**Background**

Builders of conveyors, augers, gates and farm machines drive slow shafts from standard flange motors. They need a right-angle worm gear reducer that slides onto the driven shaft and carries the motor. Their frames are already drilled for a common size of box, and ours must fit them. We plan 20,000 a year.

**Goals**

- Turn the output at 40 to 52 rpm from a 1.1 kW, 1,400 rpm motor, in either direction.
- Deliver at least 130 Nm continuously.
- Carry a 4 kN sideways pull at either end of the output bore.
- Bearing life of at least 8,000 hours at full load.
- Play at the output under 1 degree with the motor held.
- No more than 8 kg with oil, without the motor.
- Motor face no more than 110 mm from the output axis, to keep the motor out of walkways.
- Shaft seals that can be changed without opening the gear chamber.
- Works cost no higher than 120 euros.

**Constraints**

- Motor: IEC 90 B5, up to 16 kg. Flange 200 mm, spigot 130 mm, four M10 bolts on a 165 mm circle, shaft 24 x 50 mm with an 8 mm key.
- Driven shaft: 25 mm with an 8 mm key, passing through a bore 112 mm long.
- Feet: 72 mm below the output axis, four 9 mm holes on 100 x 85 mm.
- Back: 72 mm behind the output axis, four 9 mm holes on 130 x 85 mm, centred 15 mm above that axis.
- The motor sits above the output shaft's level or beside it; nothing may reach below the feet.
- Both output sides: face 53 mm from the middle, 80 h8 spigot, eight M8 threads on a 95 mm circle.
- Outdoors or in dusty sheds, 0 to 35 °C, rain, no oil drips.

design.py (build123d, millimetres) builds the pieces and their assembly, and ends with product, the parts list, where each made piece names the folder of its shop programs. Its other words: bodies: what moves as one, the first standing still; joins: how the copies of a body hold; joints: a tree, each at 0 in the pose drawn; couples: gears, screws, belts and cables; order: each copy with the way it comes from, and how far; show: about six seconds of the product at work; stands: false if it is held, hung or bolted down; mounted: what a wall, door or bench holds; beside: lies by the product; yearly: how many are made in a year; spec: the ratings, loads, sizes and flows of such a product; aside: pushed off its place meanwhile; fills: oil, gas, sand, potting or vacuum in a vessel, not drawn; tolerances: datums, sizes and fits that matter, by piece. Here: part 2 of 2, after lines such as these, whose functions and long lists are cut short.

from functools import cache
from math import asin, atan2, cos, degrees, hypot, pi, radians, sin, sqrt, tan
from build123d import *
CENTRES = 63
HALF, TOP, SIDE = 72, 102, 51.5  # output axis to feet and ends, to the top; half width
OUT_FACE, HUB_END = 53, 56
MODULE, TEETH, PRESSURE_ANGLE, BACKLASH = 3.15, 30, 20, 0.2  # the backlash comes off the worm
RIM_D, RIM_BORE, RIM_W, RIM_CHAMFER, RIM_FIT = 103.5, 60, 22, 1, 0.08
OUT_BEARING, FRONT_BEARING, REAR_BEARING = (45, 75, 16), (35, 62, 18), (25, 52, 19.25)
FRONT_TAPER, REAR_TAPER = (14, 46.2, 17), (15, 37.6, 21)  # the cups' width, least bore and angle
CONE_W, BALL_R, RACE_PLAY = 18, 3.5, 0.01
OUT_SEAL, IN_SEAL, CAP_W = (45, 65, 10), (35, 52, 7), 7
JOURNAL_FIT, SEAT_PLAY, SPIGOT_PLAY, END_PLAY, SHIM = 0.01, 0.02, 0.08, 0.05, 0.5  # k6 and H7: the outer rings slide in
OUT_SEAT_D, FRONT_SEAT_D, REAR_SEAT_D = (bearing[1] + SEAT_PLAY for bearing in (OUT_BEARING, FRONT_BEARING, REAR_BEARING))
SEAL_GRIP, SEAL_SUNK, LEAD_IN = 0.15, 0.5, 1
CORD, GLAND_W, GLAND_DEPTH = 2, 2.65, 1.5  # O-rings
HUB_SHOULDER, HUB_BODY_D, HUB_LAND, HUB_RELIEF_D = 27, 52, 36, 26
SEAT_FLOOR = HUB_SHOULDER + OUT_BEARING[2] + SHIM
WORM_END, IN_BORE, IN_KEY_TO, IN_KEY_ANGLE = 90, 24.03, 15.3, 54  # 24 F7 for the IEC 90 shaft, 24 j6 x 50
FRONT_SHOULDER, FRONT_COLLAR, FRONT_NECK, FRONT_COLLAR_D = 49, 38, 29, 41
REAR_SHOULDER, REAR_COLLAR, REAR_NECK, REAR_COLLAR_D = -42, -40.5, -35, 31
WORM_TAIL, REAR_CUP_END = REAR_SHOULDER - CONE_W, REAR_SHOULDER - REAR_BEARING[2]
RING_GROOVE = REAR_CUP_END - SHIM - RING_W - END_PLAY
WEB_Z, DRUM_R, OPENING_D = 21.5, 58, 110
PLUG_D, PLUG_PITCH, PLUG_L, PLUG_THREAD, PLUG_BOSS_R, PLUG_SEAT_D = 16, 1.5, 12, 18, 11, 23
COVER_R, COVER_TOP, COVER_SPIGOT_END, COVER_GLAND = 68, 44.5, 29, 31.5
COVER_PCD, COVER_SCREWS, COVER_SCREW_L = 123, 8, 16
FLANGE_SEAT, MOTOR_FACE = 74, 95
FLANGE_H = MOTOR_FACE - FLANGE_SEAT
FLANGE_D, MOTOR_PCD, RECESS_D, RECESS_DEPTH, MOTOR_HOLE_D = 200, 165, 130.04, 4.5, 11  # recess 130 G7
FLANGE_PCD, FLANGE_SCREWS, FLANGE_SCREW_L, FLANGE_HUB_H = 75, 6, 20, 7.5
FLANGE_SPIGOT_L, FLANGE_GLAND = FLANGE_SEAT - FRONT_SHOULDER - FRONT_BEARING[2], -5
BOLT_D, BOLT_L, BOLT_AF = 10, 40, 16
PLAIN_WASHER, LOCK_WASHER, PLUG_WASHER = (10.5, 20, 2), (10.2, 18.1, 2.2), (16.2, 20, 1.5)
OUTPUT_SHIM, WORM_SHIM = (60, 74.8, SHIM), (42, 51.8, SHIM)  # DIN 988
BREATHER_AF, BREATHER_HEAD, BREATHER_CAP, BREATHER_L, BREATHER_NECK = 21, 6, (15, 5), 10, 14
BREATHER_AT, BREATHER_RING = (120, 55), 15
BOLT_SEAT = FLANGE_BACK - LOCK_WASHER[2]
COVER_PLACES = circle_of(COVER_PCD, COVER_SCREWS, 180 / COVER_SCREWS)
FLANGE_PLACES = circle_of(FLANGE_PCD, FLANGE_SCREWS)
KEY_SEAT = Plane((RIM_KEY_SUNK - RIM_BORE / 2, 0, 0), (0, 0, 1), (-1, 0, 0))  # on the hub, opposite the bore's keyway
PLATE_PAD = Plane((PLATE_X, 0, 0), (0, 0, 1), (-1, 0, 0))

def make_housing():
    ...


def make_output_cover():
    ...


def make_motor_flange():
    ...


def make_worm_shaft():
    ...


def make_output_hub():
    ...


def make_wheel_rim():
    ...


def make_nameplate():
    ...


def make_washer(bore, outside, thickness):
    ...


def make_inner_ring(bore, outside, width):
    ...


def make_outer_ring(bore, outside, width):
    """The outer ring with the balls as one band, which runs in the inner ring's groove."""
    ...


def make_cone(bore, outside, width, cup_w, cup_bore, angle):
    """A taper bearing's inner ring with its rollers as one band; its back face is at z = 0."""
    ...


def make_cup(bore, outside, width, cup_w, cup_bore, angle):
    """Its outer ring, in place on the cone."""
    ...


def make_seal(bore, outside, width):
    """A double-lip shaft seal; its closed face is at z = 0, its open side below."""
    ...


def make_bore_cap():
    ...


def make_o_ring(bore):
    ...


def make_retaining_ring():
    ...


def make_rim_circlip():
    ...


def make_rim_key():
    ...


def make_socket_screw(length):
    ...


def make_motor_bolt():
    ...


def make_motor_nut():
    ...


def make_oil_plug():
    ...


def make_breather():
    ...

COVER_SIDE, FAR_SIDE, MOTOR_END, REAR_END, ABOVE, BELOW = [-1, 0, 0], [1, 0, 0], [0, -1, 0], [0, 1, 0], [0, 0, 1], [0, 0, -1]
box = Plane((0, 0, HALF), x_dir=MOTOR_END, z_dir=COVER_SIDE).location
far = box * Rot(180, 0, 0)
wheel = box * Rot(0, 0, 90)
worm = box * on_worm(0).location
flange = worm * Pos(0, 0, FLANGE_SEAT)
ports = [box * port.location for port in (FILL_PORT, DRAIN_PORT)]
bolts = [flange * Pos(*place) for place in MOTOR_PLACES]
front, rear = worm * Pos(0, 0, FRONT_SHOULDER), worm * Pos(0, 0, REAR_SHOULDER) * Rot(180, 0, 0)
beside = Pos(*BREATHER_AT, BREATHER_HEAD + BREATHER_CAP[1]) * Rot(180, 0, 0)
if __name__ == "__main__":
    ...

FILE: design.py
    assembly = Compound(children=[
        box * make_housing(),  # Housing-1
        box * make_output_cover(),  # Output cover-1
        flange * make_motor_flange(),  # Motor flange-1
        worm * Rot(0, 0, IN_KEY_ANGLE) * make_worm_shaft(),  # Worm shaft-1
        wheel * make_output_hub(),  # Output hub-1
        wheel * Rot(0, 0, 180) * make_wheel_rim(),  # Wheel rim-1
        wheel * Pos(KEY_SEAT.origin) * make_rim_key(),  # Rim key-1
        wheel * Pos(0, 0, RIM_W / 2) * make_rim_circlip(),  # Rim circlip-1
        box * PLATE_PAD.location * make_nameplate(),  # Nameplate-1
        *[side * Pos(0, 0, HUB_SHOULDER) * make_inner_ring(*OUT_BEARING) for side in (box, far)],  # Output bearing inner
        *[side * Pos(0, 0, HUB_SHOULDER) * make_outer_ring(*OUT_BEARING) for side in (box, far)],  # Output bearing outer
        front * make_cone(*FRONT_BEARING, *FRONT_TAPER),  # Front bearing inner-1
        front * make_cup(*FRONT_BEARING, *FRONT_TAPER),  # Front bearing outer-1
        rear * make_cone(*REAR_BEARING, *REAR_TAPER),  # Rear bearing inner-1
        rear * make_cup(*REAR_BEARING, *REAR_TAPER),  # Rear bearing outer-1
        *[side * Pos(0, 0, HUB_END - SEAL_SUNK) * make_seal(*OUT_SEAL) for side in (box, far)],  # Output seal
        flange * Pos(0, 0, FLANGE_HUB_H - LEAD_IN) * make_seal(*IN_SEAL),  # Input seal-1
        worm * Pos(0, 0, SEAL_SUNK - HALF) * make_bore_cap(),  # Bore cap-1
        box * Pos(0, 0, COVER_GLAND + GLAND_W / 2) * make_o_ring(OPENING_D - 2 * GLAND_DEPTH),  # Cover O-ring-1
        flange * Pos(0, 0, FLANGE_GLAND + GLAND_W / 2) * make_o_ring(FRONT_BEARING[1] - 2 * GLAND_DEPTH),  # Flange O-ring-1
        *[side * Pos(0, 0, SEAT_FLOOR - SHIM) * make_washer(*OUTPUT_SHIM) for side in (box, far)],  # Output shim
        worm * Pos(0, 0, REAR_CUP_END - SHIM) * make_washer(*WORM_SHIM),  # Worm shim-1
        worm * Pos(0, 0, RING_GROOVE) * make_retaining_ring(),  # Retaining ring-1
        *[box * Pos(*place, COVER_TOP) * make_socket_screw(COVER_SCREW_L) for place in COVER_PLACES],  # Cover screw
        *[flange * Pos(*place, FLANGE_HUB_H) * make_socket_screw(FLANGE_SCREW_L) for place in FLANGE_PLACES],  # Flange screw
        *[bolt * Pos(0, 0, BOLT_SEAT) * Rot(180, 0, 0) * make_motor_bolt() for bolt in bolts],  # Motor bolt
        *[bolt * Pos(0, 0, BOLT_SEAT) * make_washer(*LOCK_WASHER) for bolt in bolts],  # Lock washer
        *[bolt * Pos(0, 0, FLANGE_H) * make_washer(*PLAIN_WASHER) for bolt in bolts],  # Plain washer
        *[bolt * Pos(0, 0, FLANGE_H + PLAIN_WASHER[2]) * Rot(0, 0, 30) * make_motor_nut() for bolt in bolts],  # Motor nut
        *[port * Pos(0, 0, PLUG_WASHER[2]) * make_oil_plug() for port in ports],  # Oil plug
        *[port * make_washer(*PLUG_WASHER) for port in ports],  # Plug washer
        beside * make_breather(),  # Breather-1
        beside * Pos(0, 0, GLAND_DEPTH - CORD / 2) * make_o_ring(BREATHER_RING),  # Breather O-ring-1
    ])


def copies(name, count):
    return [f"{name}-{k + 1}" for k in range(count)]


def bought(name, finish, **more):
    return {"bought": name, "finish": finish, **more}


def rubber(name):
    return bought(name, "black rubber", material="rubber NBR")


def put(names, way, travel):
    return {"put": names, "from": way, "travel": travel}


def output_bearing(k):
    return [f"Output bearing inner-{k}", f"Output bearing outer-{k}"]


def fits(band, *places):
    return {"features": [{"d": d, "at": at, "size": band} for d, at in places]}


SEAT_H7, OUT_BEARING_Z = [-SEAT_PLAY, 0.01], HUB_SHOULDER + OUT_BEARING[2] / 2
BLUE, YELLOW_ZINC = "#0f52b0 paint", "#cdbb86 steel"

product = {
    "name": "Worm gear reducer, size 63, 30:1",
    "yearly": 20000,
    "pieces": {
        "Housing": {"folder": "housing", "material": "aluminium A380", "finish": BLUE},
        "Output cover": {"folder": "output_cover", "material": "aluminium A380", "finish": BLUE},
        "Motor flange": {"folder": "motor_flange", "material": "aluminium A380", "finish": BLUE},
        "Worm shaft": {"folder": "worm_shaft", "material": "nitriding steel 31CrMoV9", "finish": "dark grey steel"},
        "Output hub": {"folder": "output_hub", "material": "cast iron GJL-300", "finish": "cast iron"},
        "Wheel rim": {"folder": "wheel_rim", "material": "bronze CuSn12", "finish": "bronze"},
        "Nameplate": {"folder": "nameplate", "material": "aluminium 1050-H14", "finish": "aluminium"},
        **{f"Output bearing {ring}": {"bought": "BEARING 6009"} for ring in ("inner", "outer")},
        # The worm's thrust goes into a pair of taper bearings, set face to face
        **{f"{name} bearing {ring}": bought(f"tapered roller bearing {number} {part}", "steel", material="bearing steel 100Cr6")
           for name, number in (("Front", "32007 X"), ("Rear", "32205 B")) for ring, part in (("inner", "cone"), ("outer", "cup"))},
        "Rim key": bought("parallel key DIN 6885 B 10x8x22", "steel", material="steel C45"),
        "Rim circlip": bought("external circlip DIN 471 60x2", "blackened steel", material="spring steel", flexible=True),
        # Seals and cap are steel cases in about 1 of rubber, which their seats squeeze by 15%
        "Output seal": rubber("rotary shaft seal DIN 3760 AS 45x65x10 NBR"),
        "Input seal": rubber("rotary shaft seal DIN 3760 AS 35x52x7 NBR"),
        "Bore cap": rubber("sealing end cap 52x7 NBR"),
        "Cover O-ring": rubber("ORING 107x2"),
        "Flange O-ring": rubber("ORING 59x2"),
        # Shims are picked from their range: the far one centres the wheel, the others leave 0.05 to 0.1 of end play
        "Output shim": bought("shim ring DIN 988 60x75x0.5", "steel", material="steel DC01"),
        "Worm shim": bought("shim ring DIN 988 42x52x0.5", "steel", material="steel DC01"),
        "Retaining ring": bought("internal circlip DIN 472 52x2", "blackened steel", material="spring steel", flexible=True),
        # Cover and flange screws go in with medium threadlocker, at 18 Nm
        "Cover screw": bought(f"ISO4762 M8x{COVER_SCREW_L}", "zinc steel"),
        "Flange screw": bought(f"ISO4762 M8x{FLANGE_SCREW_L}", "zinc steel"),
        "Motor bolt": bought(f"ISO4017 M10x{BOLT_L}", YELLOW_ZINC),
        "Motor nut": bought("ISO4032 M10", YELLOW_ZINC),
        "Plain washer": bought("ISO7089 M10", YELLOW_ZINC),
        "Lock washer": bought("lock washer DIN 127 M10", YELLOW_ZINC, material="spring steel"),
        "Oil plug": bought("screw plug DIN 908 M16x1.5", "zinc steel", material="steel", threads=[
            {"male": True, "d": PLUG_D, "pitch": PLUG_PITCH, "from": [0, 0, 0], "to": [0, 0, -PLUG_L]}]),
        "Plug washer": bought("sealing washer DIN 7603 16x20x1.5", "aluminium", material="aluminium"),
        # The box is shipped plugged; the breather comes with it, and takes the upper plug's place before it runs
        "Breather": bought("breather plug M16x1.5", "aluminium", material="aluminium", threads=[
            {"male": True, "d": PLUG_D, "pitch": PLUG_PITCH, "from": [0, 0, -CORD], "to": [0, 0, -BREATHER_L]}]),
        "Breather O-ring": rubber(f"ORING {BREATHER_RING}x{CORD}"),
    },
    "bodies": {
        "frame": ["Housing-1"],
        "worm": ["Worm shaft-1", "Front bearing inner-1", "Rear bearing inner-1"],
        "wheel": ["Output hub-1", "Wheel rim-1", "Rim key-1", "Rim circlip-1", *copies("Output bearing inner", 2)],
    },
    "joins": [
        ["Wheel rim-1", "Output hub-1", "press"],
        ["Rim circlip-1", "Output hub-1", "snap"],
        *[[ring, "Output hub-1", "press"] for ring in copies("Output bearing inner", 2)],
        ["Front bearing inner-1", "Worm shaft-1", "press"],
        ["Rear bearing inner-1", "Worm shaft-1", "press"],
        ["Output seal-1", "Output cover-1", "press"],
        ["Output seal-2", "Housing-1", "press"],
        ["Input seal-1", "Motor flange-1", "press"],
        ["Bore cap-1", "Housing-1", "press"],
        ["Retaining ring-1", "Housing-1", "snap"],  # closed with pliers, it springs into its groove
        ["Nameplate-1", "Housing-1", "glue"],
    ],
    "joints": [
        {"name": "input", "type": "hinge", "on": "frame", "moves": "worm", "at": [0, 0, HALF + CENTRES], "axis": MOTOR_END},
        {"name": "output", "type": "hinge", "on": "frame", "moves": "wheel", "at": [0, 0, HALF], "axis": COVER_SIDE},
    ],
    "couples": [{"follows": "output", "drive": "input", "ratio": 1 / TEETH, "between": ["Wheel rim-1", "Worm shaft-1"]}],
    "order": [
        {"put": ["Housing-1"]},
        {"group": "wheel", "steps": [
            {"put": ["Output hub-1"]},
            put(["Rim key-1"], BELOW, 20),
            put(["Wheel rim-1"], COVER_SIDE, 70),  # warmed to 150 C, it drops onto the collar
            put(["Rim circlip-1"], COVER_SIDE, 50),
            put(output_bearing(1), COVER_SIDE, 40),
            put(output_bearing(2), FAR_SIDE, 40)]},
        {"group": "worm", "steps": [
            {"put": ["Worm shaft-1"]},
            put(["Front bearing inner-1"], MOTOR_END, 50)]},
        put(["@worm"], MOTOR_END, 150),
        put(["Output shim-2"], COVER_SIDE, 110),
        # The worm is held back and up while the wheel slides in; then it is screwed into mesh, and its cups centre it
        {**put(["@wheel"], COVER_SIDE, 120), "aside": dict.fromkeys(["Worm shaft-1", "Front bearing inner-1"], [0, -50, 4])},
        put(["Front bearing outer-1"], MOTOR_END, 50),
        put(["Rear bearing inner-1"], REAR_END, 40),  # pressed on while the worm's motor end stands on the anvil
        put(["Rear bearing outer-1"], REAR_END, 40),
        put(["Worm shim-1"], REAR_END, 20),
        put(["Retaining ring-1"], REAR_END, 20),
        put(["Output shim-1"], COVER_SIDE, 25),  # stuck onto its bearing with grease
        {"group": "cover", "steps": [
            {"put": ["Output cover-1"]},
            put(["Cover O-ring-1"], FAR_SIDE, 15)]},
        put(["@cover"], COVER_SIDE, 40),
        put(copies("Cover screw", COVER_SCREWS), COVER_SIDE, 30),
        {"group": "flange", "steps": [
            {"put": ["Motor flange-1"]},
            put(["Flange O-ring-1"], REAR_END, 15),
            put(copies("Lock washer", 4), REAR_END, 20),
            put(copies("Motor bolt", 4), REAR_END, 60),
            put(copies("Plain washer", 4), MOTOR_END, 35),
            put(copies("Motor nut", 4), MOTOR_END, 35)]},
        put(["@flange"], MOTOR_END, 40),
        put(copies("Flange screw", FLANGE_SCREWS), MOTOR_END, 40),
        # The seals go on over tapered sleeves, under drifts that stop on the castings' faces
        put(["Input seal-1"], MOTOR_END, 30),
        put(["Output seal-1"], COVER_SIDE, 20),
        put(["Output seal-2"], FAR_SIDE, 20),
        put(["Bore cap-1"], REAR_END, 15),
        put(["Plug washer-2"], REAR_END, 15),
        put(["Oil plug-2"], REAR_END, 25),
        # Here the box is tested with air, and filled with its measure of oil
        put(["Plug washer-1"], ABOVE, 15),
        put(["Oil plug-1"], ABOVE, 25),
        put(["Nameplate-1"], REAR_END, 20),
        put(["Breather-1"], FAR_SIDE, 30),
        put(["Breather O-ring-1"], ABOVE, 15),
    ],
    # Journals and the rim's fit are drawn in the middle of their bands: the bearings get k6 and H7 on their nominal sizes
    "tolerances": {
        "Worm shaft": fits("js6", (FRONT_BEARING[0] + JOURNAL_FIT, [0, 0, FRONT_SHOULDER + CONE_W / 2]),
                           (REAR_BEARING[0] + JOURNAL_FIT, [0, 0, REAR_SHOULDER - CONE_W / 2])),
        "Output hub": fits("js6", (RIM_BORE + RIM_FIT, [0, 0, 0]),
                           *[(OUT_BEARING[0] + JOURNAL_FIT, [0, 0, z]) for z in (OUT_BEARING_Z, -OUT_BEARING_Z)]),
        "Wheel rim": fits("JS7", (RIM_BORE, [0, 0, 0])),
        "Output cover": fits(SEAT_H7, (OUT_SEAT_D, [0, 0, OUT_BEARING_Z])),
        "Housing": fits(SEAT_H7, (OUT_SEAT_D, [0, 0, -OUT_BEARING_Z]), (FRONT_SEAT_D, [FRONT_SHOULDER + CONE_W / 2, CENTRES, 0]),
                        (REAR_SEAT_D, [REAR_SHOULDER - CONE_W / 2, CENTRES, 0])),
    },
    "show": [{"move": {"input": 3600}, "seconds": 6, "steady": True}],
    "fills": [{"in": "Housing-1", "of": "synthetic gear oil", "litres": 0.3}],
    "stands": False,
    "mounted": ["Housing-1"],
    "beside": ["Breather-1", "Breather O-ring-1"],
    "spec": {
        "size": [FLANGE_D, None, HALF + CENTRES + FLANGE_D / 2],
        "grams": 7000,  # with oil and motor bolts, and the bearings at their catalogue mass
        "watts": 1100,
        "mates": [["Motor flange-1", "IEC 90 B5 input", [0, -MOTOR_FACE, HALF + CENTRES], MOTOR_END],
                  ["Worm shaft-1", "keyed hub 24"], ["Output hub-1", "keyed hub 25"],
                  ["Output cover-1", "worm box 063", [-OUT_FACE, 0, HALF], FAR_SIDE],
                  ["Housing-1", "worm box 063", [OUT_FACE, 0, HALF], COVER_SIDE]],
        "work": [{"drive": "input", "by": "motor", "out": "output", "travel": 360 / TEETH, "newtons": 150000, "rated": 7500}],
        "loads": [{"joint": "output", "newton_metres": 160},
                  {"on": "Output hub-1", "newtons": 4700, "way": BELOW, "at": [-HUB_END, 0, HALF]}],
    },
}
